**Kick-off: tracked firefighting robot with water cannon**

A regional forest-fire service wants a radio-controlled water cannon on tracks, so that crews can stay back from the fire front. An outside pump feeds it through one towed hose. The service has its own workshop and will repair the machines itself, so wearing parts must be standard goods or simple to remake. We expect to build six a year. Price matters: aim for the middle of the market.

**Water**
- 450 L/min at 8 bar, thrown at least 30 m. Jet, fog and shut-off set from the operator's control.
- Pond water: grit up to 5 mm must be flushed out by remote command.
- Sweep 80° to each side; raise from level to 60°.
- Pipework tested at 12 bar.
- Hose: 45 mm, with a G2 male coupling.

**Ground**
- Must stand firm at 8 bar on wet concrete sloping 5°, whichever way it sprays.
- 0.8 m/s on the level. With the water off, it hauls 400 N of hose up 25° of forest soil.
- One end may drop off a 50 mm kerb.
- A dead machine must be towable by rope, with its tracks rolling, after work with hand tools only.

**Size**
- Passes a 900 mm gate. With the nozzle forward it fits a truck space 1.1 m long and 1.1 m high.
- 200 kg at most.

**Power and control**
- One hour with both tracks at their full continuous rating. The service's chargers are for 48 V.
- 100 m radio range, with a forward picture and light for night work.
- A stop button on the machine. Lost signal must stop all drives within 1 s.
- IP55.

Choice of processes and suppliers is open.

---

**Recoil against grip**

I start with the jet, because it pushes the robot backwards. At 8 bar water leaves at 40 m/s. A ring-shaped slit between a 52 mm mouth and a 49 mm baffle has 238 mm², so without losses it passes 238 mm² × 40 m/s = 9.5 L/s, or 570 L/min. The recoil is 9.5 kg/s × 40 m/s = 380 N.

My mass tally is 171 kg: hull and covers 42, tracks 45, drives 29, battery 18, other electrics 5, monitor and its pipework 32. The scales must settle it. With 4 kg of water it weighs 1,717 N. On 5° the recoil and the slope ask (380 + 150) / 1,710 = 0.31 of friction. I estimate 0.45 for steel on wet concrete, so it holds, but not by much. The jet line lies 648 mm up. With the centre of mass estimated 308 mm ahead of the rear contact and 294 mm up, the margin against tipping backwards is nearly 2.

Hose, slope and recoil together are too much for that grip. A tilt sensor and a pressure transmitter therefore limit the spray: 8.5 bar standing on 5°, but only 3 bar on 3° while driving with the hose. Past the limits the tracks wait and the nozzle shuts.

**Tracks the service can mend**

A moulded rubber track grips concrete better, but it comes in fixed lengths, and a torn one is scrap. I choose 5/8 inch roller chain (10B-1) with tabs, and sawn steel channel cleats 114 mm wide on every second link. A joining link opens it, and any workshop can weld on a new cleat. Peak pull is 220 N m / 0.144 m = 1,530 N, far below the 22 kN at which such chain breaks.

The drive could sit low, in line with the idlers. But their axles are 120 mm up, and a 105 mm motor there would reach down to 68 mm, while the hull floor clears 132 mm. So the sprocket goes on top, at 250 mm, and the track becomes a triangle. The price is a wrap of only 65°, or ten teeth. With 20° flanks the slack side would have to hold about 115 N at peak pull. In hard reverse the tensioner sits on its stop and the slack strand has little more than its own weight. I cut the 57-tooth sprocket with steep 8° flanks, which ask only 5 N.

Two springs a side, 410 N each, draw the front idler forward. Idlers and road rollers straddle the chain and run on the cleats' backs on rubber rings. These are the only springing. A 50 mm drop of one end puts 43 kg × 9.81 × 0.05 = 21 J into each idler. I estimate 6 kN at the axle and 150 MPa in the frame. Track plates, posts and ties are S355, which leaves a factor of more than 2 to its yield.

**Two drives end to end**

Each track needs a 48 V, 750 W motor with a 50:1 planetary gearbox: 2.4 N m × 50 × 0.92 = 110 N m. Two of them give 1,527 N at the chains. Climbing 25° takes 709 N and the hose 400 N, which leaves about 400 N for rolling resistance. One turn a second moves 57 × 15.875 = 905 mm, so the speed is 0.9 m/s. The 4 N m brake on the motor shaft holds 200 N m at the sprocket.

Housing pilot, gearbox, motor and brake take 243 mm a side. They fit on one line because a 120 mm tube carries each drive out to the track, and 27 mm remain between the brakes. With the sprocket off, each drive slides out as one cartridge. Its 25 mm shaft runs in two 6205 bearings behind a lip seal. With six screws out, the sprocket turns freely on its hub and a dead robot rolls.

**Water through two turning joints**

If the jet passed 200 mm beside the pan axis, recoil would twist that axis with 76 N m. I lead the pipe up and round in a loop, so that the jet line crosses both axes and the aiming drives carry hardly any recoil. The loop is 63.5 × 2 mm stainless tube; at 12 bar its hoop stress is 1.2 × 63.5 / 4 = 19 MPa.

Pan and tilt use the same swivel: two angular contact bearings, two O-rings, and a weep hole between them and the bearings. The tilting mass, 9 kg with its water, taken at 250 mm, asks 22 N m. On a 25° slope 18 kg taken at 250 mm asks the pan drive for 19 N m. A self-locking worm motor gives 15 N m, too little by itself, so a 10:32 chain stage raises it to 45 N m. The worm then serves as the brake.

A third motor turns an acetal ring that screws a sleeve along the nozzle. Six millimetres forward of fog gives a jet, 12 mm shuts the water off on rubber, and 6 mm back opens a 7.5 mm gap for grit. Water and seal ask an estimated 7 N m of the 17 N m available. Fog opens the slit to about 3 mm, so flow and recoil there depend on pump and pipe losses and must be measured.

**Six a year**

Nothing here repays tooling. The hull is 3 mm mild steel, laser cut, folded and welded in a jig that lines up both drive rings and the axle holes. The covers are 2 mm sheet on sponge gaskets. A 6 mm bridge takes the recoil past the thin deck to the hull's rim. Beams and ties are sawn box tube. Wheels, shafts, swivels and nozzle are turned from bar, with few milled features. Motors, gearboxes, brakes, chains, bearings, battery, controllers, radio, camera, lamps and gauge are bought.

The 40 Ah battery lies low between two bulkheads, under a shelf with the electronics. A flat ribbon cable leaves the rear slope, hangs in a slack bight for the pan motion, passes a guard beside the pan chain and follows the loop to the tilt joint.

Assembly runs from the welded hull to feed pipe, drives, wheels and tracks, then battery, shelf and covers, and the monitor last. For service a hatch opens over the electronics. The hood comes off in front of the monitor. With the nozzle turned to the right, out of the way, shelf and battery then lift out.

**Against the brief**

- Flow: not shown yet. The jet's 570 L/min at 8 bar on the nozzle is without losses; losses in the slit may take up to a fifth of that, but its sharp edges could cost more. It must be measured, and the baffle turned smaller if it falls short. Throw: estimated 35 m, to be tested.
- Jet, fog, shut-off: met. Grit: met, the flush gap passes a 6.35 mm ball.
- Sweep and raise: met, 90° each side and 0 to 70°.
- 12 bar: each machine to be tested.
- Hose: met, G2 swivel coupling.
- Standing at 8 bar on 5°: to be tested. It needs a friction of 0.31, and the 0.45 is an estimate. That is for the jet: fog can push harder if the pump holds 8 bar, so it needs a pressure limit of its own, set from the measured recoil.
- Speed: met, 0.9 m/s. Hauling up 25°: the drives suffice, but it asks a grip of 0.73, so the cleats must bite; to be tested on soil.
- Kerb: to be tested. At 21 J the idlers' rings flatten by an estimated 8 of the 9 mm they have, so for the heavier machine they must be worked out afresh, and made stiffer if need be.
- Towing dead: met, with two eyes at each end. Someone must walk up to the robot and take out twelve screws. Nothing brakes it then, so two chocks come with each machine: the crew must bring them and set them first, and downhill a second rope must hold it back.
- Size: met. 800 mm over the tensioners, 955 mm long with the nozzle level, 962 mm high, and about 1,040 mm with the nozzle fully raised.
- Mass: to be weighed. The tally of 171 kg grows by 9 with the larger battery below, and I allow 10 for longer hull, longer tracks and sprays. At 190 kg the climb still leaves about 340 N for rolling resistance, and the kerb drop puts 23 J into each idler.
- Running time: missed once the battery ages, and to be tested. 1,920 Wh / 1,900 W = 1.01 h on a new, full battery, and ageing will bring it under the hour. It must grow to 60 Ah: with a fifth lost, 48 V × 48 Ah / 1,900 W = 1.21 h. Front beam and drives hem in its bay, so hull and tracks must grow about 90 mm forward, still short of the nozzle's tip. The sprockets give out 2 × 110 N m × 6.28 rad/s = 1,380 W, so about 500 W turns to heat, most of it in the closed hull: how hot motors and battery get in that hour has still to be calculated. 48 V charging: open. The service must tell us whether its chargers suit lithium iron phosphate and the socket's 10 A; if not, a charger must come with the machine.
- Radio: rated 150 m, to be tested among trees. Camera and four lamps: met.
- Stops: met; signal loss acts after 0.5 s, and braking at a grip of 0.45 takes 0.9 / (0.45 × 9.81) = 0.2 s more. They cut the drives, while the water is stopped at the pump.
- IP55: to be tested with a jet. Hull, covers and seals are laid out for it. Bare, the main breaker on the rear slope would let water in at its lever, so an acetal lid screws by hand onto a ring welded round it. Glue doesn't hold on acetal, so the 2 mm gasket is glued to the ring, and the lid squeezes it by 0.4 mm, a fifth. The lid must be on before the water comes.
- Workshop repair: met for chains, cleats, bearings and turned parts. The track sprocket isn't a stock part, but any laser cutter can make it from 8 mm plate; the rubber rings are cut from 20 mm sheet.
- Price: not costed. Parts and hours must be priced against the middle of the market before I release it.

Two more trade-offs remain. The tracks have no suspension beyond their rubber rings. Those rings and the nylon idlers also mean that it must not stand in embers. At a forest fire that could strand it where fetching it is dangerous, so sprays fed by the hose must keep both tracks wet, let the pond's 5 mm grit through and shut by remote command. At 8 bar each 6 mm hole takes up to 28 mm² × 40 m/s = 1.1 L/s of extra pump water, and they must be tested on embers. This need is missed so far: the number and places of the holes, and a valve that grit can't jam, have still to be worked out.

The model that follows has neither the larger battery, with its longer hull and tracks, nor the track sprays. Both must be drawn in before I release it for building.

design.py (build123d, millimetres) builds the pieces and their assembly, and ends with product, the parts list, where each made piece names the folder of its shop programs. Its other words: bodies: what moves as one, the first standing still; joins: how the copies of a body hold; joints: a tree, each at 0 in the pose drawn; stops: copies that meet at the end of a range; couples: gears, screws, belts and cables; springs: their two ends; cables: drawn only; order: each copy with the way it comes from, and how far; show: about six seconds of the product at work; yearly: how many are made in a year; spec: the ratings, loads, sizes and flows of such a product; drives: what moves each axis; tools: tool points with their payload. Part 1 of 5:

FILE: design.py
"""Tracked firefighting robot with a looped water monitor. x to the right, y forward, z up."""

import math
from collections import namedtuple
from functools import cache

from build123d import *


Chain = namedtuple("Chain", "pitch roller inner link plate height pin width")
TRACK_CHAIN = Chain(15.875, 10.16, 9.65, 13.3, 1.6, 14.7, 5.08, 19.6)  # ISO 606 10B-1, straight plates
AIM_CHAIN = Chain(12.7, 8.51, 7.75, 11.3, 1.55, 11.8, 4.45, 17)  # ISO 606 08B-1
PITCH = {3: 0.5, 4: 0.7, 5: 0.8, 6: 1, 8: 1.25, 10: 1.5, 12: 1.75}
CLEAR = {3: 3.4, 4: 4.5, 5: 5.5, 6: 6.6, 8: 9, 10: 11}
G2, G2_PITCH = 59.6, 2.309  # ISO 228 G2 pipe thread
G14, G14_PITCH = 13.16, 1.337  # ISO 228 G1/4 pipe thread
CORD, GROOVE_W, GROOVE_DEEP = 2.5, 3.3, 2  # O-rings and their grooves
WELDED_PLAY = 0.3  # on the diameter, where a weld may draw a seat
FOAM_T, FOAM_SET, GASKET_SPACER_D = 3, 2, 10  # sponge gaskets and the spacers that stop their screws
STRETCHED = 0.97  # a hole in rubber or sponge, as a share of what it grips
CLINCH = {4: (5.4, 7.9), 5: (6.4, 8.7)}  # hole and body of a clinch nut
EDGE_BREAK = (0.2, 0.5)  # laser-cut edges that a hand meets are broken so far before coating, in the tumbler or with a flap brush; not drawn
SIDES = (1, -1)  # right, left

# Tracks
TRACK_X, TRACK_LINKS, TRACK_TEETH = 318, 120, 57
CLEAT_L, CLEAT_W, CLEAT_H, CLEAT_T = 114, 20, 10, 2
CLEAT_SEAT, TAB_W, TAB_SPAN = 10.3, 14, 49  # ISO 606 K1 tabs on the outer links: they hold the cleats 3 clear of the inner plates
JOINING_LINK, TAB_HOLES, TAB_HOLE_D, LINK_CLIP = 103, 31.8, 5.3, (4, 0.8)  # which link opens; its cleat is bolted to the K1 holes; groove and thickness of its clip
TRACK_TOOTH_H, TRACK_FLANK, TRACK_FLANK_H, TRACK_TOPPING = 6, 8, 3.3, 27  # heights over the pins; pressure angles of the working flank and of the tip
DRIVE_Y, DRIVE_Z = -15, 250
REAR_IDLER_Y, IDLER_D, WHEEL_W, IDLER_WEB, IDLER_DISH = -250, 220, 98, 60, (146, 152)
IDLER_HOLES, IDLER_HOLE_D, IDLER_HOLE_R = 6, 30, 56
ROLLER_YS, ROLLER_D = (-40, 70, 180), 90
TYRE_FROM, TYRE_W, TYRE_LIP, IDLER_SEAT, ROLLER_SEAT = TAB_SPAN / 2, 20, 3, 170, 52  # two rubber rings a wheel, on the cleats at the tabs' ends
IDLER_STRETCHED = 0.99  # an idler tyre's hole as a share of its seat: the tyre grows on it by as much as the track flattens it
IDLER_GIVE, ROLLER_GIVE = 9, 6  # how far the tyres can flatten before a wheel meets the chain
WHEEL_GROOVE, WHEEL_SPAN, WHEEL_FLOAT, WHEEL_FIT = 22, 60, 0.5, 0.03  # the bearings' N7 seats in aluminium stay tight to 80 C
WHEEL_HUB_D, WHEEL_HUB_W, WHEEL_HUB_FLANGE, WHEEL_HUB_FIT = 54, 72, 80, 0.09
WHEEL_HUB_SCREWS, WHEEL_HUB_PCD, WHEEL_HUB_TAPPED = 3, 68, 21
WHEEL_BEARING, WHEEL_CLIP = (20, 42, 12), (44.5, 1.75, 1.85)  # sealed 6004 with C4 clearance, for its tight seat; groove, thickness and slot of DIN 472
AXLE_L, AXLE_D, AXLE_THREAD, AXLE_TAPPED, AXLE_HOLE = 116, 26, 10, 23, 10.5
PLATE_T, PLATE_TOP, PLATE_NOSE, PLATE_NOSE_H = 5, 160, 54, 60
FRAME_TIES, TIE_END_T, TIE_BOLT, TIE_ARM_L = [(-114, 98), (198, 130)], 10, 9, 68  # box tubes from the inner to the outer plate, beside each idler
# A drop of 50 puts 21 J into one idler: its tyres flatten by 8 and pass on 6 kN, which gives 150 MPa in the frame.
TAKE_UP, LET_OFF = 22, 4  # the front axle's travel from where a new chain has it: 2 % of wear, or more than a pair of links
MUD_WINDOW, MUD_WINDOW_Z = (74, 66, 20), 92
BLOCK_L, BLOCK_W, BLOCK_T, BLOCK_EYE, BLOCK_TAPPED, LUG_T, TENSION_ROD = 42, 30, 12, 12, 18, 6, 100  # track tensioner
SLIDE_W, SLIDE_PLAY, SLIDE_CORNER = 20, 0.4, 2  # the block's tongue in the plate's slot
SPRING_D, SPRING_WIRE, SPRING_COILS, SPRING_FREE, SPRING_FITTED = 20, 3.2, 6, 45, 34  # 38 N/mm, 410 N as fitted
SPRING_GUIDE_D, SPRING_SEAT_T, RECOIL = 12, 3, 1  # the guide meets the lug once the axle has gone back so far
# The springs keep 420 N in the chain. Ten teeth with 8 degree flanks leave the slack side 5 N of the peak pull of 1530 N.
# Pulled harder than 420 N astern, the axle sits on its stop. With the tyres' give that frees 12 of chain at most, and the slack span's own weight gives 12 N.
SPROCKET_T, SPROCKET_WINDOWS, SPROCKET_WINDOW_D, SPROCKET_WINDOW_R = 8, 6, 70, 88

# Track drives; along the axis, z = 0 is the face of the drive ring
TUBE_D, TUBE_WALL, TUBE_FROM, TUBE_TO = 120, 4, 170, 247
RING_D, RING_T, RING_SCREWS, RING_PCD = 150, 10, 6, 136
RING_REGISTER, SHIM_T = 3, 2  # the tube's end sits in the ring; a shim of 0.5 to 3 brings the sprocket in line with the wheels
DRIVE_X = TUBE_TO + RING_T
PILOT_D, PILOT_L, HOUSING_T, HOUSING_NOSE, HOUSING_L = 110, 25, 8, 74, 35
DRIVE_BEARING, DRIVE_BEARING_ZS, DRIVE_SEAL = (25, 52, 15), (-21, 11), (30, 47, 7)  # 6205
SHAFT_FROM, SHAFT_COLLAR_TO, SHAFT_TO, SHAFT_TAPPED = -61, 39, 77, 26
KEY_W, KEY_H, KEY_L, KEY_SEAT, KEYWAY, KEY_ZS = 8, 7, 32, 4, 3.3, (-42, 58)  # DIN 6885
HUB_D, HUB_FLANGE, HUB_T, HUB_SCREWS, HUB_PCD, HUB_CAP_D, HUB_CAP_T = 46, 92, 10, 6, 70, 54, 7
GEAR_D, GEAR_L, GEAR_PCD, GEAR_SCREWS, GEAR_RATIO, MOTOR_L, ROTOR_D, ROTOR_SHAFT = 105, 88, 90, 4, 50, 94, 56, 14
GEAR_DOWEL, GEAR_DOWEL_IN, BONDED_SEAL = (8, 24), 14, (6.7, 8.25, 11, 1)  # two dowels take the peak torque, at 49 MPa in shear, or 97 if one bears alone
GEAR_SLOT_L, GEAR_SLOT_PLAY = 10, 0.1  # the dowels stand in radial slots, so that only its pilot centres the gearbox
BRAKE_D, BRAKE_L, BRAKE_PCD, BRAKE_SCREWS = 87, 36.3, 72, 3  # on the motor's shaft, ahead of the gearbox: its screws carry 4 N m

# Hull
HULL_T, HULL_REAR, HULL_FRONT, HULL_TOP = 3, -267, 367, 366  # inner faces
FLOOR_Z, CHINE_Z, CHINE_RUN = 135, 176, 60
BELLY_HALF, HULL_HALF, HULL_TOP_HALF = 176, 213, 207
BEAM, BEAM_WALL, BEAM_HALF, BEAM_YS, TUBE_CORNER = 40, 3, 230, (-170, 265), 1.5
BEAM_VENT, BEAM_VENT_X = 4, 205
POST_T, POST_H = 25, 100
KNEE_T, KNEE_ZS = 3, (152, 190, 215)  # foot, top at the track plate, and top under the hull's step
RAIL, RAIL_WALL, RAIL_Z, RAIL_BOLT_X, SLEEVE_TUBE = 30, 2, 226, 192, (14, 2.5)
SLEEVE_L = RAIL - 2 * RAIL_WALL - 0.4  # short enough to slide into the rail
TOW_T, TOW_EAR_X, TOW_EAR_W, TOW_EAR_L, TOW_EYE, TOW_EYE_BACK = 5, 135, 72, 32, 16, 18
RIM_T, RIM_W, RIM_EAR_X = 6, 27, 128
RIM_Z = HULL_TOP + RIM_T
FOOT_T = 3
SHELL_SCREWS = [(s * 199.5, y) for y in (-235, -115, 0, 40, 190, 335) for s in SIDES]  # half of them hold the hood
DRAIN_D, DRAIN_YS = 8, (-198, -50, 145, 294)  # one in each bay of the floor

# Shell and hood; the profiles are their inner faces
SHELL_T, SHELL_HALF, SHELL_LEAN, DECK_Z = 2, 189.5, 20, 468
SHELL_Z = RIM_Z + FOAM_SET + FOOT_T
SEAM_Y, SEAM_FRAME_T, SEAM_FRAME_W = 20, 3, 20  # the hood comes off in front of the monitor
SEAM_SCREWS = [(x, DECK_Z - SHELL_T - SEAM_FRAME_W / 2) for x in (-110, -40, 40, 110)]
SHELL_PROFILE = [(-252, SHELL_Z), (-179, DECK_Z - SHELL_T), (SEAM_Y - FOAM_SET, DECK_Z - SHELL_T)]
HOOD_PROFILE = [(SEAM_Y, DECK_Z - SHELL_T), (334, 448), (352, SHELL_Z)]
BREAKER_X, BREAKER_UP, BREAKER_SCREW_X = -117, 68, 26  # up the rear slope
BREAKER_W, BREAKER_FACE, BREAKER_H, BREAKER_DEEP = 36, 45, 81, 48  # two modules to DIN 43880
BREAKER_SPACER, BREAKER_SPACER_L, STRAP_T, BREAKER_GASKET = (8, 1.5), BREAKER_DEEP + FOAM_SET, 4, (72, 66, 4)
LID_BORE, LID_THREAD, LID_PITCH, LID_D, LID_TO = 62, 72, 2, 84, 27  # the breaker's screw lid, clear of its lever and screws
LID_RING_H, LID_FOOT, LID_THREAD_ZS = 14, 4, (4.5, 13)  # the foot leaves room for the weld
SLOT_X, SLOT_UP, SLOT_W, SLOT_H = 71, 61, 46, 12
LAMP_X, LAMP_UP, LAMP_W, LAMP_H, LAMP_DEEP, LAMP_PIVOT = 137, 32, 92, 50, 42, (37, 32)
LAMP_LEAD_X, LAMP_LEAD_UP, LAMP_LEAD_D, LAMP_TAPPED = 115, 12, 8, 12
LAMP_STRAP, LAMP_T = 24, 3
STOP_Y, STOP_UP, STOP_HOLE = 305, 31, 22.3  # on the hood's right side at the front corner, 120 clear of the track
STOP_CUP_D, STOP_CUP_DEEP = 48, 14  # only the button's collar is sunk: its head stands 25 proud, and wholly clear of the rim when latched
HATCH_ALONG, HATCH_OPENING, HATCH_LAP, HATCH_CORNER, AERIAL_STUD = 160, 260, 20, 12, 12  # over board, fuse and controllers
HATCH_SCREWS = [(a * (HATCH_OPENING + HATCH_LAP) / 2, b * (HATCH_OPENING + HATCH_LAP) / 2) for a in (-1, 0, 1) for b in (-1, 0, 1) if a or b]
HEADLAMP_X, HEADLAMP_W, HEADLAMP_H, HEADLAMP_SCREW, FRONT_Z = 150, 55, 100, 44, 312
CAMERA_SCREW, SOCKET_X, SOCKET_D, LEAD_HOLE = 32, 82, 20, 10

# Battery, shelf and power plate
BATTERY, BATTERY_Y, POST_X, POST_YS = (336, 185, 190), 145, -150, (80, 120, 160)
HANDLE_X, HANDLE_WELL, HANDLE_BAR = 114, (46, 110, 30), (12, 8)
PAD, PAD_SET, PAD_YS = (180, 40, 6), 4, (105, 175)
SHELF_T, SHELF_HALF, SHELF_REAR, SHELF_FRONT, SHELF_SCREW_X = 3, 175, 26, 341, 88
SHELF_Z = FLOOR_Z + BATTERY[2] + 2 * PAD_SET
BULKHEAD_T, BULKHEAD_FLANGE, BULKHEAD_SCREW, BULKHEAD_OFF = 3, 25, 17, BATTERY[1] / 2 + 1.5
SHELF_SCREWS = [(s * SHELF_SCREW_X, BATTERY_Y + w * (BULKHEAD_OFF + BULKHEAD_SCREW)) for s in SIDES for w in SIDES]
CONTROLLER, CONTROLLER_X, CONTROLLER_Y, CONTROLLER_EAR = (97, 120, 44), 60, 135, 70
RADIO, RADIO_AT, RADIO_EAR = (50, 50, 22), (122, 262), 31
BOARD, BOARD_Y, BOARD_CORNER, BOARD_HOLE_D, STANDOFF_D, STANDOFF_H = (150, 96, 1.6), 262, 3, 3.2, 4.2, 8
BOARD_HOLES = [(-70, -43), (70, -43), (-70, 43), (70, 43), (-33, -23), (4, -23), (-15, 23)]  # at the corners and by the plugs
POWER_PLATE, POWER_PLATE_Y, EAR_T = (150, 92, 4), 299, 3
CONTACTOR, CONTACTOR_AT, CONTACTOR_EAR = (40, 56, 58), (140, 92), 35
RESISTOR, RESISTOR_AT, RESISTOR_EAR = (22, 28, 14), (158, 168), 20
BRANCH_FUSE, BRANCH_FUSES_AT, BRANCH_FUSE_EAR = (22, 30, 20), [(128, 178), (-155, 210)], 21  # for the converter and the charging socket
FUSE, FUSE_AT, FUSE_EAR = (26, 56, 24), (-118, 262), 35
CONVERTER, CONVERTER_AT, CONVERTER_EAR = (100, 74, 39), (0, 304), 58
BOARD_PLUGS = {"supply": (-56, -32), "contactor": (-42, -36), "brakes": (-25, -36), "left": (-5, -38), "right": (13, -38), "monitor": (45, -36),
               "stop": (-30, 36), "lamps": (0, 36), "radio": (45, 38), "pressure": (58, 38)}
SUPPLY_PEG_D, SUPPLY_PEG_X, SUPPLY_PEG_Y = 3, 8, -3  # the two pegs of the supply's Molex Mega-Fit header, from its middle

# Feed pipe and monitor base
PAN_Y, INLET_Z = -85, 297
FEED_D, FEED_WALL, FEED_R, FEED_BORE = 48.3, 3.2, 100, 42  # 1 1/2 inch pipe
TAPPING_AT, TAPPING_D, TAPPING_L, TAPPING_IN, TRANSMITTER_H = 26, 22, 18, 6, 44  # for the pressure transmitter
NIPPLE_FLANGE, NIPPLE_IN, NIPPLE_OUT, INLET_NUT_D, INLET_NUT_L, HOOK_HOLE = 80, 17, 18, 78, 12, (6, 4)
STUB_THREAD, STUB_PITCH, STUB_THREAD_L, STUB_D, STUB_COLLAR, STUB_COLLAR_ZS, STUB_KEY = 48, 1.5, 13, 52, 56, (25, 30), 36  # the inlet's swivel
INLET_NECK, INLET_RING, INLET_L, INLET_RING_L, INLET_SOCKET = 72, 106, 56, 22, 22
SPANNER_HOLE, SPANNER_HOLE_COUNT, SPANNER_HOLE_Z = 8, 4, 44
HOSE_D, HOSE_TAIL_L, GASKET_T, GASKET_SET = 55, 46, 2, 1.6
BRIDGE_T, BRIDGE_BEND, BRIDGE_W, BRIDGE_HALF, BRIDGE_FOOT, BRIDGE_SCREW = 6, 8, 100, 132, 170, (157, 28)
FEED_FLANGE_D, FEED_FLANGE_T, FEED_FLANGE_L, FEED_SOCKET = 132, 14, 36, 20
BASE_PLATE, BASE_BOLT, BASE_SCREW = (216, 124, 5), 39, (94, 35)
FOOT_NECK, FOOT_COLLAR, FOOT_COLLAR_H, FOOT_SPIGOT = 56, 66, 12, 30

# Swivel and aiming drive, the same for pan and tilt; z runs with the water from the neck clamp, x toward the motor
PAN_Z, TILT_MOTOR_LEAN = 514, 20
NECK_D, NECK_BORE, NECK_FROM, NECK_SOCKET = 54, 40, -10, 4
BELL_FROM, BELL_STEP, BELL_TO, BELL_SMALL, BELL_D = 56, 68, 110, 68, 82
NUT_THREAD, NUT_PITCH, NUT_FROM, NUT_LIP, NUT_D, NUT_FLATS, NUT_FLATS_FROM = 80, 2, 90, 4, 92, 88, 98
SEAL_BORE, SEAL_ZS, SWIVEL_BEARING, SWIVEL_BEARING_ZS, WATERWAY = 48, (58, 63.5), (50, 72, 12), (80, 98), 38  # two 71910 back to back
BELL_END, WEEP_D = BELL_TO - 0.3, 3  # the nut clamps the outer rings
ROTOR_NUT_D, ROTOR_NUT_FROM, ROTOR_NUT_PITCH, ROTOR_NUT_HOLE = 62, 72, 1, (4, 2.5)  # it clamps the inner rings
NUT_FLAT_COUNT, NIPPLE_Z, NIPPLE_TURN = 8, 77, -70
ROTOR_FLANGE, ROTOR_FLANGE_FROM, ROTOR_SPIGOT, ROTOR_SEAL_Z, ROTOR_TO = 112, 116, 60, 140, 148
CHAIN_Z, AIM_T, AIM_TEETH, PINION_TEETH, AIM_LINKS = 132, 6, 32, 10, 40
FLANGE_D, FLANGE_TOP, FLANGE_TO, FLANGE_SCREWS, FLANGE_PCD, FLANGE_TURN = 140, 149, 156, 6, 98, 15
CLAMP_L, CLAMP_W, CLAMP_H, CLAMP_GAP, CLAMP_SCREW_X, CLAMP_SCREW_ZS = 88, 38, 54, 1, 35, (11, 43)
NECK_SHOULDER, NECK_DOWEL, NECK_DOWEL_IN = 60, (6, 14), 4.5  # each half of the clamp lies under a shoulder, on a dowel in the neck
JUNCTION, JUNCTION_SCREW_Y, JUNCTION_TAPPED = (32, 70, 54), 24, 10
ARM_T, ARM_ROOT, SEAT_Z, SEAT_FROM = 6, (48, 90), 109, 58
TONGUE_HALF, END_STOP_R, END_STOP_HEAD, OVERRUN = 17, 51, 8.5, 2  # two screw heads under the rotor's flange meet the arm's tongue
FAIRLEAD_T, FAIRLEAD_Z, FAIRLEAD_ROOT, FAIRLEAD_SCREWS = 3, 106, (52, 86), [(60, 88), (78, 88)]
FAIRLEAD_R, FAIRLEAD_SLOT, FAIRLEAD_GAP, FAIRLEAD_RIM, GUARD_R, GUARD_TOP = 96, (32, 10), 6, 5, 75, 151
SENSOR_X, SENSOR_SCREW_Y, MAGNET_Z, MAGNET_HOLE = 65, 8, 121.5, (6.1, 3.2)
TENSION_SLOT, WORM_BOSS_HOLE = 3, 24
WORM_HEAD, WORM_DEEP, WORM_OFFSET, WORM_CAN, WORM_CAN_TO, WORM_PCD, WORM_SHAFT = 60, 56, 20, 42, 112, 50.8, 12
PINION_Z = CHAIN_Z - SEAT_Z

# Loop
LOOP_D, LOOP_WALL, LOOP_START, LOOP_SWING = 63.5, 2, 4, 18
RISER_R, RISER_BEND, RETURN_R, ELBOW_R = 178, 107, 129, 63.5
LOOP_END_D, LOOP_END_L = 78, 10
GAUGE_OUT, GAUGE_Z, BOSS_D, BOSS_L, GAUGE_HOLE_DEEP = 198, 890, 24, 15, 25
BAND_BEND, BAND_TURN, END_BAND_BEND, END_BAND_TURN = 6, -100, 146, -125  # the ribbon's clamps, along each bend and round its tube
END_TIE_BEND, END_TIE_TURN = 139, -115
GAUGE_D, GAUGE_DEEP, GAUGE_UP, GAUGE_BACK = 62, 27.5, 40.5, 9.5

# Nozzle; z runs with the jet from the rear face of the barrel
ELEVATION, TILT_RANGE, PAN_RANGE, STROKE = 5, (0, 70), 90, 12
FLUSH = 6  # drawn back so far past fog, the sleeve lets out the 6.35 ball of NFPA 1964; the pump's strainer keeps back what is larger
BARREL_AT, BARREL_D, BARREL_COLLAR, BARREL_NOSE, BARREL_BORE, BARREL_L = 168, 70, 75, 48, 36, 154
COLLAR_FROM, COLLAR_TO, BARREL_SEAL_Z, BARREL_FLATS = 24, 42, 144, (50, 62, 78)  # flats: across, from, to
GUIDE_D, GUIDE_TO, GUIDE_Z, GUIDE_DOG, GUIDE_SEAT, GUIDE_SUNK, GUIDE_DEEP = 54, 114, 92, 5.5, 12, 1.5, 4.5  # wider than the barrel's seal
GUIDE_W, GUIDE_L, RING_PLAY, LEAD_PLAY, THRUST_WASHER = GUIDE_DOG + 0.3, FLUSH + STROKE + 2, 0.2, 0.3, (70.2, 90, 1)
SPIGOT_SEAT, SPIGOT_THREAD_TO, SPIGOT_SEAL_Z, SPIDER_D, SPIDER_Z, SPIDER_T = 62, 17, 24, 54, 31, 6
FLOW_BORE, SPIDER_HUB, SPIDER_VANES, SPIDER_VANE_W = 44, 22, 4, 7
PATTERN_Z, PATTERN_TEETH, PATTERN_LINKS, PATTERN_PCD, PATTERN_LEAN, PATTERN_SCREWS = 12, 30, 36, 98, 8, 4
LEAD_D, LEAD_PITCH, LEAD_RING_FROM, LEAD_RING_TO, LEAD_RING_D, LEAD_FLANGE = 80, 4, 44, 72, 90, 106
SLEEVE_FROM, SLEEVE_THREAD_TO, SLEEVE_D, SLEEVE_HEAD, SLEEVE_TO = COLLAR_TO + FLUSH, 70, 70, 78, 221
BUMPER_D, BUMPER_FROM, BUMPER_L = 90, 170, 38
BUMPER_SCREW_Z, BUMPER_TAPPED, BUMPER_SINK = 16, 9, 9.4
THROAT, SEAT_AT, MOUTH, MOUTH_L, JET_STROKE = 44, 201, 52, 9.5, 6
BAFFLE_D, BAFFLE_RIM, BAFFLE_BOSS, BAFFLE_TAPPED, STEM_D = 49, 2.2, 20, 14, 14
BAFFLE_CONE, CONE_D, CONE_FOOT, CONE_HOLE, SEAT_D, SEAT_BORE, SEAT_T, SEAT_SET = 30, 40, 8, 10.2, 47, 32, 3, 2.5
BAFFLE_T, BAFFLE_PIN, BAFFLE_PIN_PCD, STEM_FLATS = 4, (3.5, 3.5), 14, (11, 164, 180)  # for a pin spanner and an open one
# The ring between mouth and baffle has 238 mm2: at 8 bar, 9.5 L/s and 380 N of recoil.
# The sleeve's seal lies midway between throat and mouth, so the water pushes it with 250 N at most, either way.
BAFFLE_Z = SEAT_AT + STROKE + SEAT_SET
RIBBON_WAYS, RIBBON_PAN_WAYS, RIBBON_PITCH = 9, 3, 4.2


# ---------------------------------------------------------------- drawing aids

def sin(a):
    return math.sin(math.radians(a))


def cos(a):
    return math.cos(math.radians(a))


def frame(origin, z=(0, 0, 1), x=None):
    return Plane(origin, x_dir=x, z_dir=z).location


def circle(d, count, start=0):
    return [(d / 2 * cos(start + 360 * k / count), d / 2 * sin(start + 360 * k / count)) for k in range(count)]


def corners(x, y):
    return [(a * x, b * y) for a in SIDES for b in SIDES]


def outline(*points):
    """A face through (x, y) corners; a third number rounds that corner, or chamfers it if negative."""
    spots, stops = [Vector(*p[:2]) for p in points], []
    for k, (p, here) in enumerate(zip(points, spots)):
        back, on = (spots[k - 1] - here).normalized(), (spots[(k + 1) % len(spots)] - here).normalized()
        size, half = p[2] if len(p) > 2 else 0, back.get_angle(on) / 2
        cut = size * cos(half) / sin(half) if size > 0 else -size
        crown = here + (back + on).normalized() * (size / sin(half) - size) if size > 0 else None
        stops.append((here + back * cut, crown, here + on * cut))
    edges = []
    for (start, crown, end), after in zip(stops, stops[1:] + stops[:1]):
        if (end - start).length > 1e-6:
            edges.append(Edge.make_line(start, end) if crown is None else Edge.make_three_point_arc(start, crown, end))
        if (after[0] - end).length > 1e-6:
            edges.append(Edge.make_line(end, after[0]))
    face = Face(Wire(edges))
    return face if face.normal_at().Z > 0 else -face


def section(*points):
    """Half the section of a turned piece from (diameter, z) corners, rounded or chamfered as in outline."""
    return Plane.XZ * outline(*[(p[0] / 2, *p[1:]) for p in points])


def groove(d, z, width=GROOVE_W, deep=GROOVE_DEEP, on=None):
    """The corners of a groove from z upward, in a shaft for a bore of d."""
    return [(on or d, z), (d - 2 * deep, z), (d - 2 * deep, z + width), (on or d, z + width)]


def tap_hole(d, deep):
    """Half the section of a blind tapped hole that goes down from z = 0."""
    core, drilled = d - PITCH[d], deep + 3 * PITCH[d]
    return section((0, 0), (d, 0), (d, -deep), (core, -deep), (core, -drilled), (0, -drilled - 0.3 * core))


def blind_hole(d, deep):
    return Solid.revolve(section((0, 0), (d, 0), (d, -deep), (0, -deep - 0.3 * d)), 360, Axis.Z)


def blind_thread(d, deep):
    return Solid.revolve(tap_hole(d, deep), 360, Axis.Z)


def folds(profile, t, plane, radius=None):
    """Sheet metal whose one face runs through the profile's corners on that plane, the metal to its left.
    Gives the flats as (plane, length), with x across and y along the profile, and the sections of the bends."""
    r, spots = radius or t, [Vector(*p) for p in profile]
    ways = [(b - a).normalized() for a, b in zip(spots, spots[1:])]
    lefts = [Vector(-w.Y, w.X) for w in ways]
    backs, bends = [0], []
    for k in range(1, len(ways)):
        half, left = ways[k - 1].get_angle(ways[k]) / 2, ways[k - 1].cross(ways[k]).Z > 0
        near, far = (r + t, r) if left else (-r, -r - t)
        backs.append(abs(near) * sin(half) / cos(half))
        centre = spots[k] - ways[k - 1] * backs[-1] + lefts[k - 1] * near
        rays = lefts[k - 1], (lefts[k - 1] + lefts[k]).normalized(), lefts[k]
        one, other = ([centre - ray * size for ray in rays] for size in (near, far))
        bends.append(plane * Face(Wire([Edge.make_three_point_arc(*one), Edge.make_line(one[2], other[2]),
                                        Edge.make_three_point_arc(*other[::-1]), Edge.make_line(other[0], one[0])])))
    backs.append(0)
    flats = [(Plane(plane.from_local_coords(spots[k] + ways[k] * backs[k]), plane.z_dir, plane.x_dir * lefts[k].X + plane.y_dir * lefts[k].Y),
              (spots[k + 1] - spots[k]).length - backs[k] - backs[k + 1]) for k in range(len(ways))]
    return flats, bends


def strip(width, length):
    return outline((-width / 2, 0), (width / 2, 0), (width / 2, length), (-width / 2, length))


def settle(miss, low, high):
    """Where the rising function miss passes zero."""
    for _ in range(50):
        low, high = (low, (low + high) / 2) if miss((low + high) / 2) > 0 else ((low + high) / 2, high)
    return low


def pitch_radius(chain, teeth):
    return chain.pitch / 2 / sin(180 / teeth)


def chain_way(chain, wheels, start):
    """The wraps and runs of a chain anticlockwise round wheels (centre, radius), from an angle on the first: (pitches, point at a share of it)."""
    pairs = list(zip(wheels, wheels[1:] + wheels[:1]))
    leaves = [math.degrees(math.atan2((b - a).Y, (b - a).X) - math.acos((p - q) / (b - a).length)) for (a, p), (b, q) in pairs]
    rim = lambda wheel, angle: wheel[0] + Vector(cos(angle), sin(angle)) * wheel[1]

    def wrap(wheel, a, b):
        arc = (b - a) % 360
        return arc / math.degrees(2 * math.asin(chain.pitch / 2 / wheel[1])), lambda f: rim(wheel, a + f * arc)

    def run(a, b):
        return (b - a).length / chain.pitch, lambda f: a + (b - a) * f

    way = []
    for (wheel, after), comes, goes in zip(pairs, [start] + leaves, leaves):
        way += [wrap(wheel, comes, goes), run(rim(wheel, goes), rim(after, goes))]
    return way + [wrap(wheels[0], leaves[-1], start)]


def chain_length(way):
    return sum(pitches for pitches, _ in way)


def chain_links(way):
    """The place of each link; its -y points out of the loop."""
    pins, done = [], 0
    for pitches, point in way:
        pins += [point((k - done) / pitches) for k in range(len(pins), math.ceil(done + pitches - 1e-6))]
        done += pitches
    return [Location((p + q) / 2, math.degrees(math.atan2((q - p).Y, (q - p).X))) for p, q in zip(pins, pins[1:] + pins[:1])]


def teeth(chain, count, flanks=None):
    """A sprocket's outline, with a gap on +x: to ISO 606, or with these flanks, each as (pressure angle, height over the pins)."""
    r, seat = pitch_radius(chain, count), 0.505 * chain.roller + 0.1
    slopes = [(angle + 180 / count, high) for angle, high in flanks] if flanks else [(20 + 45 / count, 0.25 * chain.pitch)]
    side = [Vector(r - seat * sin(slopes[0][0]), seat * cos(slopes[0][0]))]
    for slope, high in slopes:
        flank, top = Vector(cos(slope), sin(slope)), r * cos(180 / count) + high
        side.append(side[-1] + flank * settle(lambda s: (side[-1] + flank * s).length - top, 0, chain.pitch))
    turn = lambda p, k, hand=1: Vector(p.X, hand * p.Y).rotate(Axis.Z, 360 * k / count)
    edges = []
    for k in range(count):
        tooth = [*[turn(p, k) for p in side], *[turn(p, k + 1, -1) for p in side[::-1]]]
        edges += [Edge.make_three_point_arc(turn(side[0], k, -1), turn(Vector(r - seat, 0), k), tooth[0]), *map(Edge.make_line, tooth, tooth[1:])]
    return Face(Wire(edges))


# ---------------------------------------------------------------- sizes that follow from the others

UP, DOWN = (Align.CENTER, Align.CENTER, Align.MIN), (Align.CENTER, Align.CENTER, Align.MAX)
IDLER_PITCH_R = math.hypot(IDLER_D / 2 - CLEAT_SEAT, TRACK_CHAIN.pitch / 2)
IDLER_Z, ROLLER_Z = CLEAT_H + CLEAT_SEAT + IDLER_PITCH_R, CLEAT_H + ROLLER_D / 2


def track_way(front):
    wheels = [(Vector(DRIVE_Y, DRIVE_Z), pitch_radius(TRACK_CHAIN, TRACK_TEETH)), (Vector(REAR_IDLER_Y, IDLER_Z), IDLER_PITCH_R), (Vector(front, IDLER_Z), IDLER_PITCH_R)]
    return chain_way(TRACK_CHAIN, wheels, 90)


def aim_way(count, apart):
    return chain_way(AIM_CHAIN, [(Vector(0, 0), pitch_radius(AIM_CHAIN, count)), (Vector(apart, 0), pitch_radius(AIM_CHAIN, PINION_TEETH))], 180)


FRONT_IDLER_Y = settle(lambda y: chain_length(track_way(y)) - TRACK_LINKS, 200, 500)
AIM_APART = settle(lambda c: chain_length(aim_way(AIM_TEETH, c)) - AIM_LINKS, 80, 200)
PATTERN_APART = settle(lambda c: chain_length(aim_way(PATTERN_TEETH, c)) - PATTERN_LINKS, 80, 200)
WHEELS = [(REAR_IDLER_Y, IDLER_Z), *[(y, ROLLER_Z) for y in ROLLER_YS], (FRONT_IDLER_Y, IDLER_Z)]
WORM_SCREWS, FLANGE_HOLES, PATTERN_HOLES = circle(WORM_PCD, 3), circle(FLANGE_PCD, FLANGE_SCREWS, FLANGE_TURN), circle(PATTERN_PCD, PATTERN_SCREWS, 45)
RING_HOLES, GEAR_HOLES, HUB_HOLES = circle(RING_PCD, RING_SCREWS), circle(GEAR_PCD, GEAR_SCREWS, 45), circle(HUB_PCD, HUB_SCREWS, 30)
BRAKE_HOLES, GEAR_DOWELS, WHEEL_HUB_HOLES = circle(BRAKE_PCD, BRAKE_SCREWS), circle(GEAR_PCD, 2), circle(WHEEL_HUB_PCD, WHEEL_HUB_SCREWS, 30)
TIE_BOLTS, TAB_ZS = [(s * TIE_BOLT, s * TIE_BOLT) for s in SIDES], [s * TAB_HOLES / 2 for s in SIDES]
SLIDE_H = PLATE_T + SLIDE_PLAY
ROD_OUT = SLIDE_H + BLOCK_T / 2
STEP_Z = DRIVE_Z - HULL_T / 2
FLANK_LEAN = math.degrees(math.atan2(HULL_HALF - HULL_TOP_HALF, HULL_TOP - STEP_Z))
FLANK_Z = STEP_Z + HULL_T + HULL_T / 2 * sin(FLANK_LEAN)
FLANK_H = (HULL_TOP - STEP_Z - HULL_T - HULL_T * sin(FLANK_LEAN)) / cos(FLANK_LEAN)
HULL_PROFILE = [(HULL_FRONT, HULL_TOP), (HULL_FRONT, CHINE_Z), (HULL_FRONT - CHINE_RUN, FLOOR_Z),
                (HULL_REAR + CHINE_RUN, FLOOR_Z), (HULL_REAR, CHINE_Z), (HULL_REAR, HULL_TOP)]
HULL_MID, HULL_L = (HULL_FRONT + HULL_REAR) / 2, HULL_FRONT - HULL_REAR + 2 * HULL_T
FRONT_NUTS = [*[(s * HEADLAMP_X, FRONT_Z + w * HEADLAMP_SCREW) for s in SIDES for w in SIDES], *[(s * CAMERA_SCREW, FRONT_Z) for s in SIDES]]
FRONT_LEAD_XS = (-HEADLAMP_X, 0, HEADLAMP_X)
BRIDGE_SCREWS = [(x, PAN_Y + y) for x, y in corners(*BRIDGE_SCREW)]
POWER_SCREWS = [(CONVERTER_AT[0] + s * CONVERTER_EAR, CONVERTER_AT[1]) for s in SIDES]
SHELF_UNITS = [(RADIO_AT, RADIO_EAR), (FUSE_AT, FUSE_EAR), (CONTACTOR_AT, CONTACTOR_EAR), (RESISTOR_AT, RESISTOR_EAR), *[(spot, BRANCH_FUSE_EAR) for spot in BRANCH_FUSES_AT]]
SHELF_NUTS = [*[(x, CONTROLLER_Y + y) for x, y in corners(CONTROLLER_X, CONTROLLER_EAR)],
              *[(x, y + s * ear) for (x, y), ear in SHELF_UNITS for s in SIDES]]
STANDOFFS = [(x, BOARD_Y + y) for x, y in BOARD_HOLES]
FEED_FLANGE_Z = DECK_Z - SHELL_T - BRIDGE_T
FEED_LEVEL, FEED_RISE = PAN_Y - FEED_R - HULL_REAR - NIPPLE_IN, FEED_FLANGE_Z - FEED_FLANGE_L - INLET_Z - FEED_R
FOOT_H = PAN_Z + NECK_FROM + NECK_SOCKET - DECK_Z - BASE_PLATE[2]
NOZZLE_PLATE_Z = PATTERN_Z - PINION_Z

SHELL_FLATS, SHELL_BENDS = folds(SHELL_PROFILE, SHELL_T, Plane.YZ)
HOOD_FLATS, HOOD_BENDS = folds(HOOD_PROFILE, SHELL_T, Plane.YZ)
REAR_SLOPE, FRONT_DECK = (flats[0][0].offset(SHELL_T).location for flats in (SHELL_FLATS, HOOD_FLATS))
FRONT_SLOPE = HOOD_FLATS[1][0].offset(SHELL_T).location * Pos(0, HOOD_FLATS[1][1]) * Rot(0, 0, 180)

# How far the pan and the tilt rotor turn about their own z. Each magnet meets its sensor at the upper end; the stops lie OVERRUN outside both ends.
ROTOR_TURNS = [(-PAN_RANGE, PAN_RANGE), (ELEVATION - TILT_RANGE[1], ELEVATION - TILT_RANGE[0])]
END_STOP_LEAD = OVERRUN + math.degrees(math.asin((TONGUE_HALF + END_STOP_HEAD / 2) / END_STOP_R))
END_STOPS = [[(END_STOP_R * cos(a), END_STOP_R * sin(a)) for a in (END_STOP_LEAD - low, -END_STOP_LEAD - high)] for low, high in ROTOR_TURNS]

RISER = Pos(0, PAN_Y, PAN_Z + FLANGE_TO) * Rot(0, 0, LOOP_SWING)


def bent(radius, angle):
    """From the start of a bend that heads along z and turns toward x, to its section at that angle."""
    return Pos(radius, 0, 0) * Rot(0, angle, 0) * Pos(-radius, 0, 0)


def on_riser(angle):
    return RISER * Pos(0, 0, LOOP_START) * bent(RISER_R, angle)


CREST_WAY, INWARD = Plane(on_riser(RISER_BEND)).z_dir, Vector(-1, 0, 0)
RETURN_BEND = CREST_WAY.get_angle(INWARD)
TILT_X = ELBOW_R + FLANGE_TO
LOOP_END_X = TILT_X - NECK_FROM - NECK_SOCKET + LOOP_END_L


def return_start(crest):
    return frame(on_riser(RISER_BEND).position + CREST_WAY * crest, CREST_WAY, INWARD - CREST_WAY * CREST_WAY.dot(INWARD))


CREST_L = settle(lambda s: (return_start(s) * bent(RETURN_R, RETURN_BEND)).position.X - LOOP_END_X, 0, 200)
RETURN = return_start(CREST_L)
_, TILT_Y, TILT_Z = (RETURN * bent(RETURN_R, RETURN_BEND)).position
PAN = Pos(0, PAN_Y, PAN_Z)
TILT = frame((TILT_X, TILT_Y, TILT_Z), INWARD, (0, -sin(TILT_MOTOR_LEAN), cos(TILT_MOTOR_LEAN)))
JET = Vector(0, cos(ELEVATION), sin(ELEVATION))
NOZZLE = frame(Vector(0, TILT_Y, TILT_Z) + JET * BARREL_AT, JET, INWARD) * Rot(0, 0, PATTERN_LEAN)
GAUGE_ON_RISER = (GAUGE_OUT, 0, GAUGE_Z - PAN_Z - FLANGE_TO)
GAUGE = Pos((RISER * Pos(GAUGE_ON_RISER)).position) * Rot(0, 0, 180)


# ---------------------------------------------------------------- hull

def make_hull_wrap():
    """Front, belly and rear in one folded sheet."""
    flats, bends = folds(HULL_PROFILE, HULL_T, Plane.YZ)
    with BuildPart() as wrap:
        for plane, length in flats[1:-1]:
            extrude(plane * strip(2 * BELLY_HALF, length), HULL_T)
        for bend in bends:
            extrude(bend, BELLY_HALF, both=True)
        foot = flats[-1][0].origin.Z
        half = [(BELLY_HALF, foot), (BELLY_HALF, STEP_Z, HULL_T), (HULL_HALF, STEP_Z, 1), (HULL_TOP_HALF, HULL_TOP)]
        end = outline(*half, *[(-p[0], *p[1:]) for p in half[::-1]])
        with BuildSketch(Plane.XZ.offset(-HULL_REAR)):
            add(end)
            with Locations((0, INLET_Z)):
                Circle(G2 / 2 + 0.4, mode=Mode.SUBTRACT)
        extrude(amount=HULL_T)
        with BuildSketch(Plane.XZ.offset(-HULL_FRONT)):
            add(end)
            with Locations(FRONT_NUTS):
                Circle(CLINCH[4][0] / 2, mode=Mode.SUBTRACT)
            with Locations([(x, FRONT_Z) for x in FRONT_LEAD_XS]):
                Circle(LEAD_HOLE / 2, mode=Mode.SUBTRACT)
            with Locations((SOCKET_X, FRONT_Z)):
                Circle(SOCKET_D / 2 + 0.2, mode=Mode.SUBTRACT)
        extrude(amount=-HULL_T)
        with Locations([(0, y, FLOOR_Z) for y in DRAIN_YS]):
            Hole(DRAIN_D / 2, 2 * HULL_T)
    return wrap.part


def make_right_hull_side():
    flats, bends = folds([(BELLY_HALF, FLOOR_Z), (BELLY_HALF, STEP_Z), (HULL_HALF, STEP_Z)], HULL_T, Plane.XZ.offset(-HULL_MID))
    length = HULL_FRONT - HULL_REAR
    with BuildPart() as side:
        knee = FLOOR_Z + flats[0][1]
        with BuildSketch(Plane.YZ.offset(BELLY_HALF)):
            add(outline((HULL_FRONT, knee), *[(*p, HULL_T) for p in HULL_PROFILE[1:-1]], (HULL_REAR, knee)))
            with Locations([(y, FLOOR_Z + BEAM / 2 - 5) for y in BEAM_YS]):
                RectangleRounded(BEAM + 0.4, BEAM + 10.4, BEAM_WALL, mode=Mode.SUBTRACT)
        extrude(amount=-HULL_T)
        extrude(flats[1][0] * strip(length, flats[1][1]), HULL_T)
        extrude(bends[0], length / 2, both=True)
        with BuildSketch(Plane.YZ):
            with Locations((DRIVE_Y, DRIVE_Z)):
                Circle(TUBE_D / 2 + 0.2)
        extrude(amount=TUBE_TO, mode=Mode.SUBTRACT)
    return side.part


def make_left_hull_side():
    with BuildPart() as side:
        add(mirror(make_right_hull_side(), Plane.YZ, mode=Mode.PRIVATE))
    return side.part


def make_hull_flank():
    """Stands on the step of a hull side; x runs forward and y up, from the middle of its thickness."""
    with BuildPart() as flank:
        with BuildSketch():
            add(outline((HULL_REAR, 0), (HULL_FRONT, 0), (HULL_FRONT, FLANK_H), (HULL_REAR, FLANK_H)))
            with Locations((DRIVE_Y, DRIVE_Z - FLANK_Z)):
                Circle(TUBE_D / 2 + 0.3, mode=Mode.SUBTRACT)
        extrude(amount=HULL_T / 2, both=True)
    return flank.part


def rim_outline():
    with BuildSketch() as rim:
        with Locations((0, HULL_MID)):
            RectangleRounded(2 * HULL_TOP_HALF, HULL_L, 3)
            RectangleRounded(2 * (HULL_TOP_HALF - RIM_W), HULL_L - 2 * RIM_W, 6, mode=Mode.SUBTRACT)
    return rim.sketch


def make_hull_rim():
    with BuildPart() as rim:
        with BuildSketch():
            add(rim_outline())
            with Locations([(s * (RIM_EAR_X + HULL_TOP_HALF - 10) / 2, PAN_Y) for s in SIDES]):
                RectangleRounded(HULL_TOP_HALF - 10 - RIM_EAR_X, BRIDGE_W, 6)  # ears for the monitor bridge
        extrude(amount=RIM_T)
        with Locations(SHELL_SCREWS):
            Hole(2.5)
        with Locations(BRIDGE_SCREWS):
            Hole(3)
    return rim.part


def box_tube(width, height, wall):
    with BuildSketch() as tube:
        RectangleRounded(width, height, TUBE_CORNER * wall)
        RectangleRounded(width - 2 * wall, height - 2 * wall, (TUBE_CORNER - 1) * wall, mode=Mode.SUBTRACT)
    return tube.sketch


def make_cross_beam():
    with BuildPart() as beam:
        extrude(Plane.YZ * box_tube(BEAM, BEAM, BEAM_WALL), BEAM_HALF, both=True)
        with Locations((BEAM_VENT_X, 0, -BEAM / 2)):
            Cylinder(BEAM_VENT / 2, BEAM, mode=Mode.SUBTRACT)
    return beam.part


def make_track_post():
    with BuildPart() as post:
        extrude(box_tube(POST_T, BEAM, BEAM_WALL), POST_H)
    return post.part


def make_knee_plate():
    """Laps a cross beam and its post, and props them under the hull's step; its y is the height."""
    (foot, shoulder, neck), plate = KNEE_ZS, BEAM_HALF + POST_T
    with BuildPart() as knee:
        extrude(outline((BELLY_HALF, foot), (plate, foot), (plate, shoulder, 3), (HULL_HALF, neck, 10), (HULL_HALF, STEP_Z), (BELLY_HALF, STEP_Z, -8)), KNEE_T)
    return knee.part


def make_tie_arm():
    """Lies behind the inner track plate, and leads a tie's moment to the post"""
    with BuildPart() as arm:
        extrude(box_tube(POST_T, BEAM, BEAM_WALL), TIE_ARM_L)
    return arm.part


def make_frame_tie():
    """Stands on the inner track plate and carries the outer one"""
    with BuildPart() as tie:
        extrude(box_tube(BEAM, BEAM, BEAM_WALL), AXLE_L - TIE_END_T)
    return tie.part


def make_tie_end():
    with BuildPart() as end:
        with BuildSketch():
            RectangleRounded(BEAM, BEAM, TUBE_CORNER * BEAM_WALL)
        extrude(amount=TIE_END_T)
        with Locations(TIE_BOLTS):
            Hole(AXLE_THREAD / 2)
    return end.part


def make_bumper_rail():
    with BuildPart() as rail:
        extrude(Plane.YZ * box_tube(RAIL, RAIL, RAIL_WALL), HULL_HALF, both=True)
        with Locations([(s * RAIL_BOLT_X, 0) for s in SIDES]):
            Hole(CLEAR[8] / 2)
    return rail.part


def make_crush_sleeve():
    """Stands in the rail round a tow bolt"""
    with BuildPart() as sleeve:
        Cylinder(SLEEVE_TUBE[0] / 2, SLEEVE_L, align=UP)
        Hole(SLEEVE_TUBE[0] / 2 - SLEEVE_TUBE[1])
    return sleeve.part


def make_tow_plate():
    edge, tip = RAIL / 2 - 1, RAIL / 2 + TOW_EAR_L
    inner, outer = TOW_EAR_X - TOW_EAR_W / 2, TOW_EAR_X + TOW_EAR_W / 2
    half = [(inner, edge, 5), (inner, tip, 10), (outer, tip, 10), (outer, edge, 5), (HULL_HALF - 4, edge, 4), (HULL_HALF - 4, 3 - edge, 4)]
    with BuildPart() as plate:
        extrude(outline(*half, *[(-x, y, r) for x, y, r in half[::-1]]), TOW_T)
        with Locations([(s * RAIL_BOLT_X, 0) for s in SIDES]):
            Hole(CLEAR[8] / 2)
        with Locations([(s * TOW_EAR_X, tip - TOW_EYE_BACK) for s in SIDES]):
            Hole(TOW_EYE / 2)
    return plate.part


def make_drive_tube():
    with BuildPart() as tube:
        Cylinder(TUBE_D / 2, TUBE_TO + RING_REGISTER - TUBE_FROM, align=UP)
        Hole(TUBE_D / 2 - TUBE_WALL)
    return tube.part


def make_drive_ring():
    register, floor = TUBE_D + WELDED_PLAY, RING_REGISTER - RING_T
    with BuildPart() as ring:
        revolve(section((PILOT_D, floor), (register, floor), (register, -RING_T, -0.5), (RING_D, -RING_T), (RING_D, 0), (PILOT_D, 0, -1)), Axis.Z)
        with Locations(RING_HOLES):
            Hole(3)
    return ring.part


def make_bulkhead():
    """Walls the battery off from the feed pipe and carries the shelf"""
    width = 2 * (BELLY_HALF - HULL_T) - 0.6
    flats, bends = folds([(0, 0), (0, SHELF_Z - FLOOR_Z), (-BULKHEAD_FLANGE, SHELF_Z - FLOOR_Z)], BULKHEAD_T, Plane.YZ)
    with BuildPart() as bulkhead:
        for plane, length in flats:
            extrude(plane * strip(width, length), BULKHEAD_T)
        extrude(bends[0], width / 2, both=True)
        with Locations([(s * SHELF_SCREW_X, -BULKHEAD_SCREW, SHELF_Z - FLOOR_Z) for s in SIDES]):
            Hole(CLINCH[5][0] / 2, 2 * BULKHEAD_T)
    return bulkhead.part


def make_power_plate():
    """Carries the converter above the floor and leads its heat into the hull"""
    with BuildPart() as plate:
        with BuildSketch():
            with Locations((0, POWER_PLATE_Y)):
                RectangleRounded(*POWER_PLATE[:2], 8)
        extrude(amount=POWER_PLATE[2])
        with Locations(POWER_SCREWS):
            Hole(2)
    return plate.part


def make_monitor_bridge():
    """Takes the recoil from the deck to the hull's rim"""
    top = DECK_Z - SHELL_T - RIM_Z
    half = [(BRIDGE_FOOT, BRIDGE_T), (BRIDGE_HALF, BRIDGE_T), (BRIDGE_HALF, top)]
    flats, bends = folds([*half, *[(-x, z) for x, z in half[::-1]]], BRIDGE_T, Plane.XZ, BRIDGE_BEND)
    with BuildPart() as bridge:
        for plane, length in flats:
            extrude(plane * strip(BRIDGE_W, length), BRIDGE_T)
        for bend in bends:
            extrude(bend, BRIDGE_W / 2, both=True)
        Hole(NECK_D / 2 + 1)
        for spots, d in ((corners(BASE_BOLT, BASE_BOLT), CLEAR[8]), (corners(*BASE_SCREW), 6), (corners(*BRIDGE_SCREW), CLEAR[6])):
            with Locations(spots):
                Hole(d / 2)
    return bridge.part


def make_shelf():
    """Holds the battery down and carries the electronics"""
    with BuildPart() as shelf:
        with BuildSketch():
            with Locations((0, (SHELF_REAR + SHELF_FRONT) / 2)):
                RectangleRounded(2 * SHELF_HALF, SHELF_FRONT - SHELF_REAR, 10)
            with Locations((POST_X, POST_YS[1])):
                RectangleRounded(32, POST_YS[2] - POST_YS[0] + 32, 10, mode=Mode.SUBTRACT)
        extrude(amount=SHELF_T)
        for spots, d in ((SHELF_SCREWS, CLEAR[5]), (SHELF_NUTS, CLINCH[4][0]), (STANDOFFS, STANDOFF_D)):
            with Locations(spots):
                Hole(d / 2)
    return shelf.part


def make_battery_pad():
    with BuildPart() as pad:
        with BuildSketch():
            RectangleRounded(*PAD[:2], 5)
        extrude(amount=PAD[2])
    return pad.part

def make_control_board():
    with BuildPart() as board:
        with BuildSketch():
            RectangleRounded(*BOARD[:2], BOARD_CORNER)
        extrude(amount=BOARD[2])
        with Locations(BOARD_HOLES):
            Hole(BOARD_HOLE_D / 2)
        with Locations(BOARD_PLUGS["supply"]):
            with Locations([(s * SUPPLY_PEG_X, SUPPLY_PEG_Y) for s in SIDES]):
                Hole(SUPPLY_PEG_D / 2)
    return board.part


# ---------------------------------------------------------------- shell

def shell_half(z):
    return SHELL_HALF - (z - SHELL_Z) * sin(SHELL_LEAN) / cos(SHELL_LEAN)


def shell_edges(flats):
    """Where each flat's outer face begins and ends."""
    return [[plane.from_local_coords((0, y, SHELL_T)) for y in (0, length)] for plane, length in flats]


def folded_top(flats, bend):
    """Two flats and their bend, as wide as the leaning sides allow."""
    halves = [[shell_half(p.Z) for p in ends] for ends in shell_edges(flats)]
    with BuildPart() as top:
        for (plane, length), (a, b) in zip(flats, halves):
            extrude(plane * outline((-a, 0), (a, 0), (b, length), (-b, length)), SHELL_T)
        extrude(bend, min(halves[0][1], halves[1][0]), both=True)
    return top.part


def side_edge(flats):
    """The corners of a top, on the flat of the side that meets it."""
    return [(p.Y, (p.Z - SHELL_Z) / cos(SHELL_LEAN)) for ends in shell_edges(flats) for p in ends]


def make_shell_top():
    """Rear slope and deck in one folded sheet."""
    with BuildPart() as top:
        add(folded_top(SHELL_FLATS, *SHELL_BENDS))
        with BuildSketch(Plane(REAR_SLOPE)):
            with Locations((BREAKER_X, BREAKER_UP)):
                Rectangle(BREAKER_W + 0.6, BREAKER_FACE + 0.6)
                with GridLocations(2 * BREAKER_SCREW_X, 1, 2, 1):
                    Circle(CLEAR[4] / 2)
            with Locations((SLOT_X, SLOT_UP)):
                SlotOverall(SLOT_W, SLOT_H)
        with BuildSketch(Plane.XY.offset(DECK_Z)):
            with Locations((0, PAN_Y)):
                Circle(NECK_D / 2 + 1)
                with Locations(corners(BASE_BOLT, BASE_BOLT)):
                    Circle(CLEAR[8] / 2 + 0.5)
                with Locations(corners(*BASE_SCREW)):
                    Circle(CLEAR[6] / 2 + 0.5)
        extrude(amount=-SHELL_T, mode=Mode.SUBTRACT)
    return top.part


def make_hood_top():
    """Front deck and front slope in one folded sheet."""
    with BuildPart() as top:
        add(folded_top(HOOD_FLATS, *HOOD_BENDS))
        with BuildSketch(Plane(FRONT_DECK)):
            with Locations((0, HATCH_ALONG)):
                RectangleRounded(HATCH_OPENING, HATCH_OPENING, HATCH_CORNER)
                with Locations(HATCH_SCREWS):
                    Circle(CLINCH[5][0] / 2)
        with BuildSketch(Plane(FRONT_SLOPE)):
            with Locations([(s * LAMP_X, LAMP_UP) for s in SIDES]):
                Circle(CLEAR[8] / 2)
            with Locations([(s * LAMP_LEAD_X, LAMP_LEAD_UP) for s in SIDES]):
                Circle(LAMP_LEAD_D / 2)
        extrude(amount=-SHELL_T, mode=Mode.SUBTRACT)
    return top.part


def make_shell_side():
    edge = side_edge(SHELL_FLATS)
    with BuildPart() as side:
        extrude(outline((edge[0][0] - 1, 0), *edge[1:], (edge[-1][0], 0)), SHELL_T)
    return side.part


def make_hood_side():
    edge = side_edge(HOOD_FLATS)
    with BuildPart() as side:
        extrude(outline((SEAM_Y, 0), *edge[:-1], (edge[-1][0], 0)), SHELL_T)
    return side.part


def make_right_hood_side():
    with BuildPart() as side:
        add(make_hood_side())
        with Locations((STOP_Y, STOP_UP)):
            Hole(STOP_CUP_D / 2 + 0.1)
    return side.part


def make_stop_cup():
    bore = STOP_CUP_D - 2 * SHELL_T
    with BuildPart() as cup:
        revolve(section((STOP_HOLE, -SHELL_T), (STOP_CUP_D, -SHELL_T, -0.5), (STOP_CUP_D, STOP_CUP_DEEP), (bore, STOP_CUP_DEEP, -0.5), (bore, 0), (STOP_HOLE, 0)), Axis.Z)
    return cup.part


def seam_outline(foot):
    """An arch inside deck and sides, from that height up; its y is the height."""
    top, wide = DECK_Z - SHELL_T - 0.1, SEAM_FRAME_W / cos(SHELL_LEAN)
    under = top - SEAM_FRAME_W
    half = [(shell_half(under) - wide, under, 6), (shell_half(foot) - wide, foot), (shell_half(foot), foot), (shell_half(top), top)]
    return outline(*half, *[(-p[0], *p[1:]) for p in half[::-1]])


def make_seam_frame():
    """One ends the shell and one the hood"""
    with BuildPart() as arch:
        extrude(seam_outline(SHELL_Z), SEAM_FRAME_T)
        with Locations(SEAM_SCREWS):
            Hole(CLINCH[5][0] / 2)
    return arch.part


def make_seam_gasket():
    with BuildPart() as gasket:  # closed-cell sponge
        extrude(seam_outline(SHELL_Z - FOOT_T), FOAM_T)
        with Locations(SEAM_SCREWS):
            Hole(STRETCHED * GASKET_SPACER_D / 2)
    return gasket.part


def cover_foot(y, keep):
    """What lies on one side of y of a frame like the hull's rim."""
    with BuildPart() as foot:
        extrude(rim_outline(), FOOT_T)
        with Locations(SHELL_SCREWS):
            Hole(CLEAR[5] / 2)
        split(bisect_by=Plane.XZ.offset(-y), keep=keep)
    return foot.part


def make_shell_foot():
    return cover_foot(SEAM_Y - FOAM_SET, Keep.TOP)


def make_hood_foot():
    return cover_foot(SEAM_Y, Keep.BOTTOM)


def make_shell_gasket():
    with BuildPart() as gasket:  # closed-cell sponge
        extrude(rim_outline(), FOAM_T)
        with Locations(SHELL_SCREWS):
            Hole(STRETCHED * GASKET_SPACER_D / 2)
    return gasket.part


def make_gasket_spacer():
    with BuildPart() as spacer:
        Cylinder(GASKET_SPACER_D / 2, FOAM_SET, align=UP)
        Hole(CLEAR[5] / 2)
    return spacer.part


def make_hatch():
    side = HATCH_OPENING + 2 * HATCH_LAP
    with BuildPart() as hatch:
        with BuildSketch():
            RectangleRounded(side, side, HATCH_LAP / 2)
        extrude(amount=SHELL_T)
        Hole(AERIAL_STUD / 2 + 0.2)
        with Locations(HATCH_SCREWS):
            Hole(CLEAR[5] / 2)
    return hatch.part


def make_hatch_gasket():
    side = HATCH_OPENING + 2 * HATCH_LAP
    with BuildPart() as gasket:  # closed-cell sponge
        with BuildSketch():
            RectangleRounded(side, side, HATCH_LAP / 2)
            RectangleRounded(HATCH_OPENING, HATCH_OPENING, HATCH_CORNER, mode=Mode.SUBTRACT)
        extrude(amount=FOAM_T)
        with Locations(HATCH_SCREWS):
            Hole(STRETCHED * GASKET_SPACER_D / 2)
    return gasket.part


def make_breaker_gasket():
    """Closed-cell sponge, stuck inside the shell and stretched round the breaker's face"""
    with BuildPart() as gasket:
        with BuildSketch():
            RectangleRounded(*BREAKER_GASKET)
            Rectangle(STRETCHED * BREAKER_W, STRETCHED * BREAKER_FACE, mode=Mode.SUBTRACT)
        extrude(amount=FOAM_T)
        with GridLocations(2 * BREAKER_SCREW_X, 1, 2, 1):
            Hole(STRETCHED * BREAKER_SPACER[0] / 2)
    return gasket.part


def make_breaker_strap():
    """Lies in the breaker's rail slot and draws it against its gasket"""
    with BuildPart() as strap:
        with BuildSketch():
            RectangleRounded(2 * BREAKER_SCREW_X + 14, 35, 3)  # as wide as a 35 mm DIN rail
        extrude(amount=STRAP_T)
        with GridLocations(2 * BREAKER_SCREW_X, 1, 2, 1):
            Hole(2)
    return strap.part


def make_breaker_spacer():
    """Stands between shell and strap, round a screw"""
    d, wall = BREAKER_SPACER
    with BuildPart() as spacer:
        Cylinder(d / 2, BREAKER_SPACER_L, align=UP)
        Hole(d / 2 - wall)
    return spacer.part


LID_SEAT = LID_RING_H + GASKET_SET


def make_lid_ring():
    """Welded all round onto the shell, whose outer face is z = 0. Its thread is masked from the paint and greased"""
    with BuildPart() as ring:
        revolve(section((LID_BORE, 0), (LID_THREAD - 3, 0), (LID_THREAD - 3, LID_FOOT), (LID_THREAD, LID_FOOT),
                        (LID_THREAD, LID_RING_H, -1), (LID_BORE, LID_RING_H, -0.5)), Axis.Z)
    return ring.part


def make_breaker_lid():
    """Screwed on by hand, it keeps water off the breaker; z = 0 is the shell's outer face"""
    low, high = LID_THREAD_ZS
    with BuildPart() as lid:
        revolve(section((0, LID_TO - 4), (LID_BORE, LID_TO - 4), (LID_BORE, LID_SEAT), (LID_THREAD + 0.8, LID_SEAT), (LID_THREAD + 0.8, high),
                        (LID_THREAD, high), (LID_THREAD, low, -0.5), (LID_D, low, -1), (LID_D, LID_TO, 3), (0, LID_TO)), Axis.Z)
        with PolarLocations(LID_D / 2 + 4, 8):
            Hole(6.5)  # grips for the fingers
    return lid.part


def make_lid_gasket():
    with BuildPart() as gasket:
        Cylinder(LID_THREAD / 2 - 1, GASKET_T, align=UP)
        Hole(LID_BORE / 2)
    return gasket.part
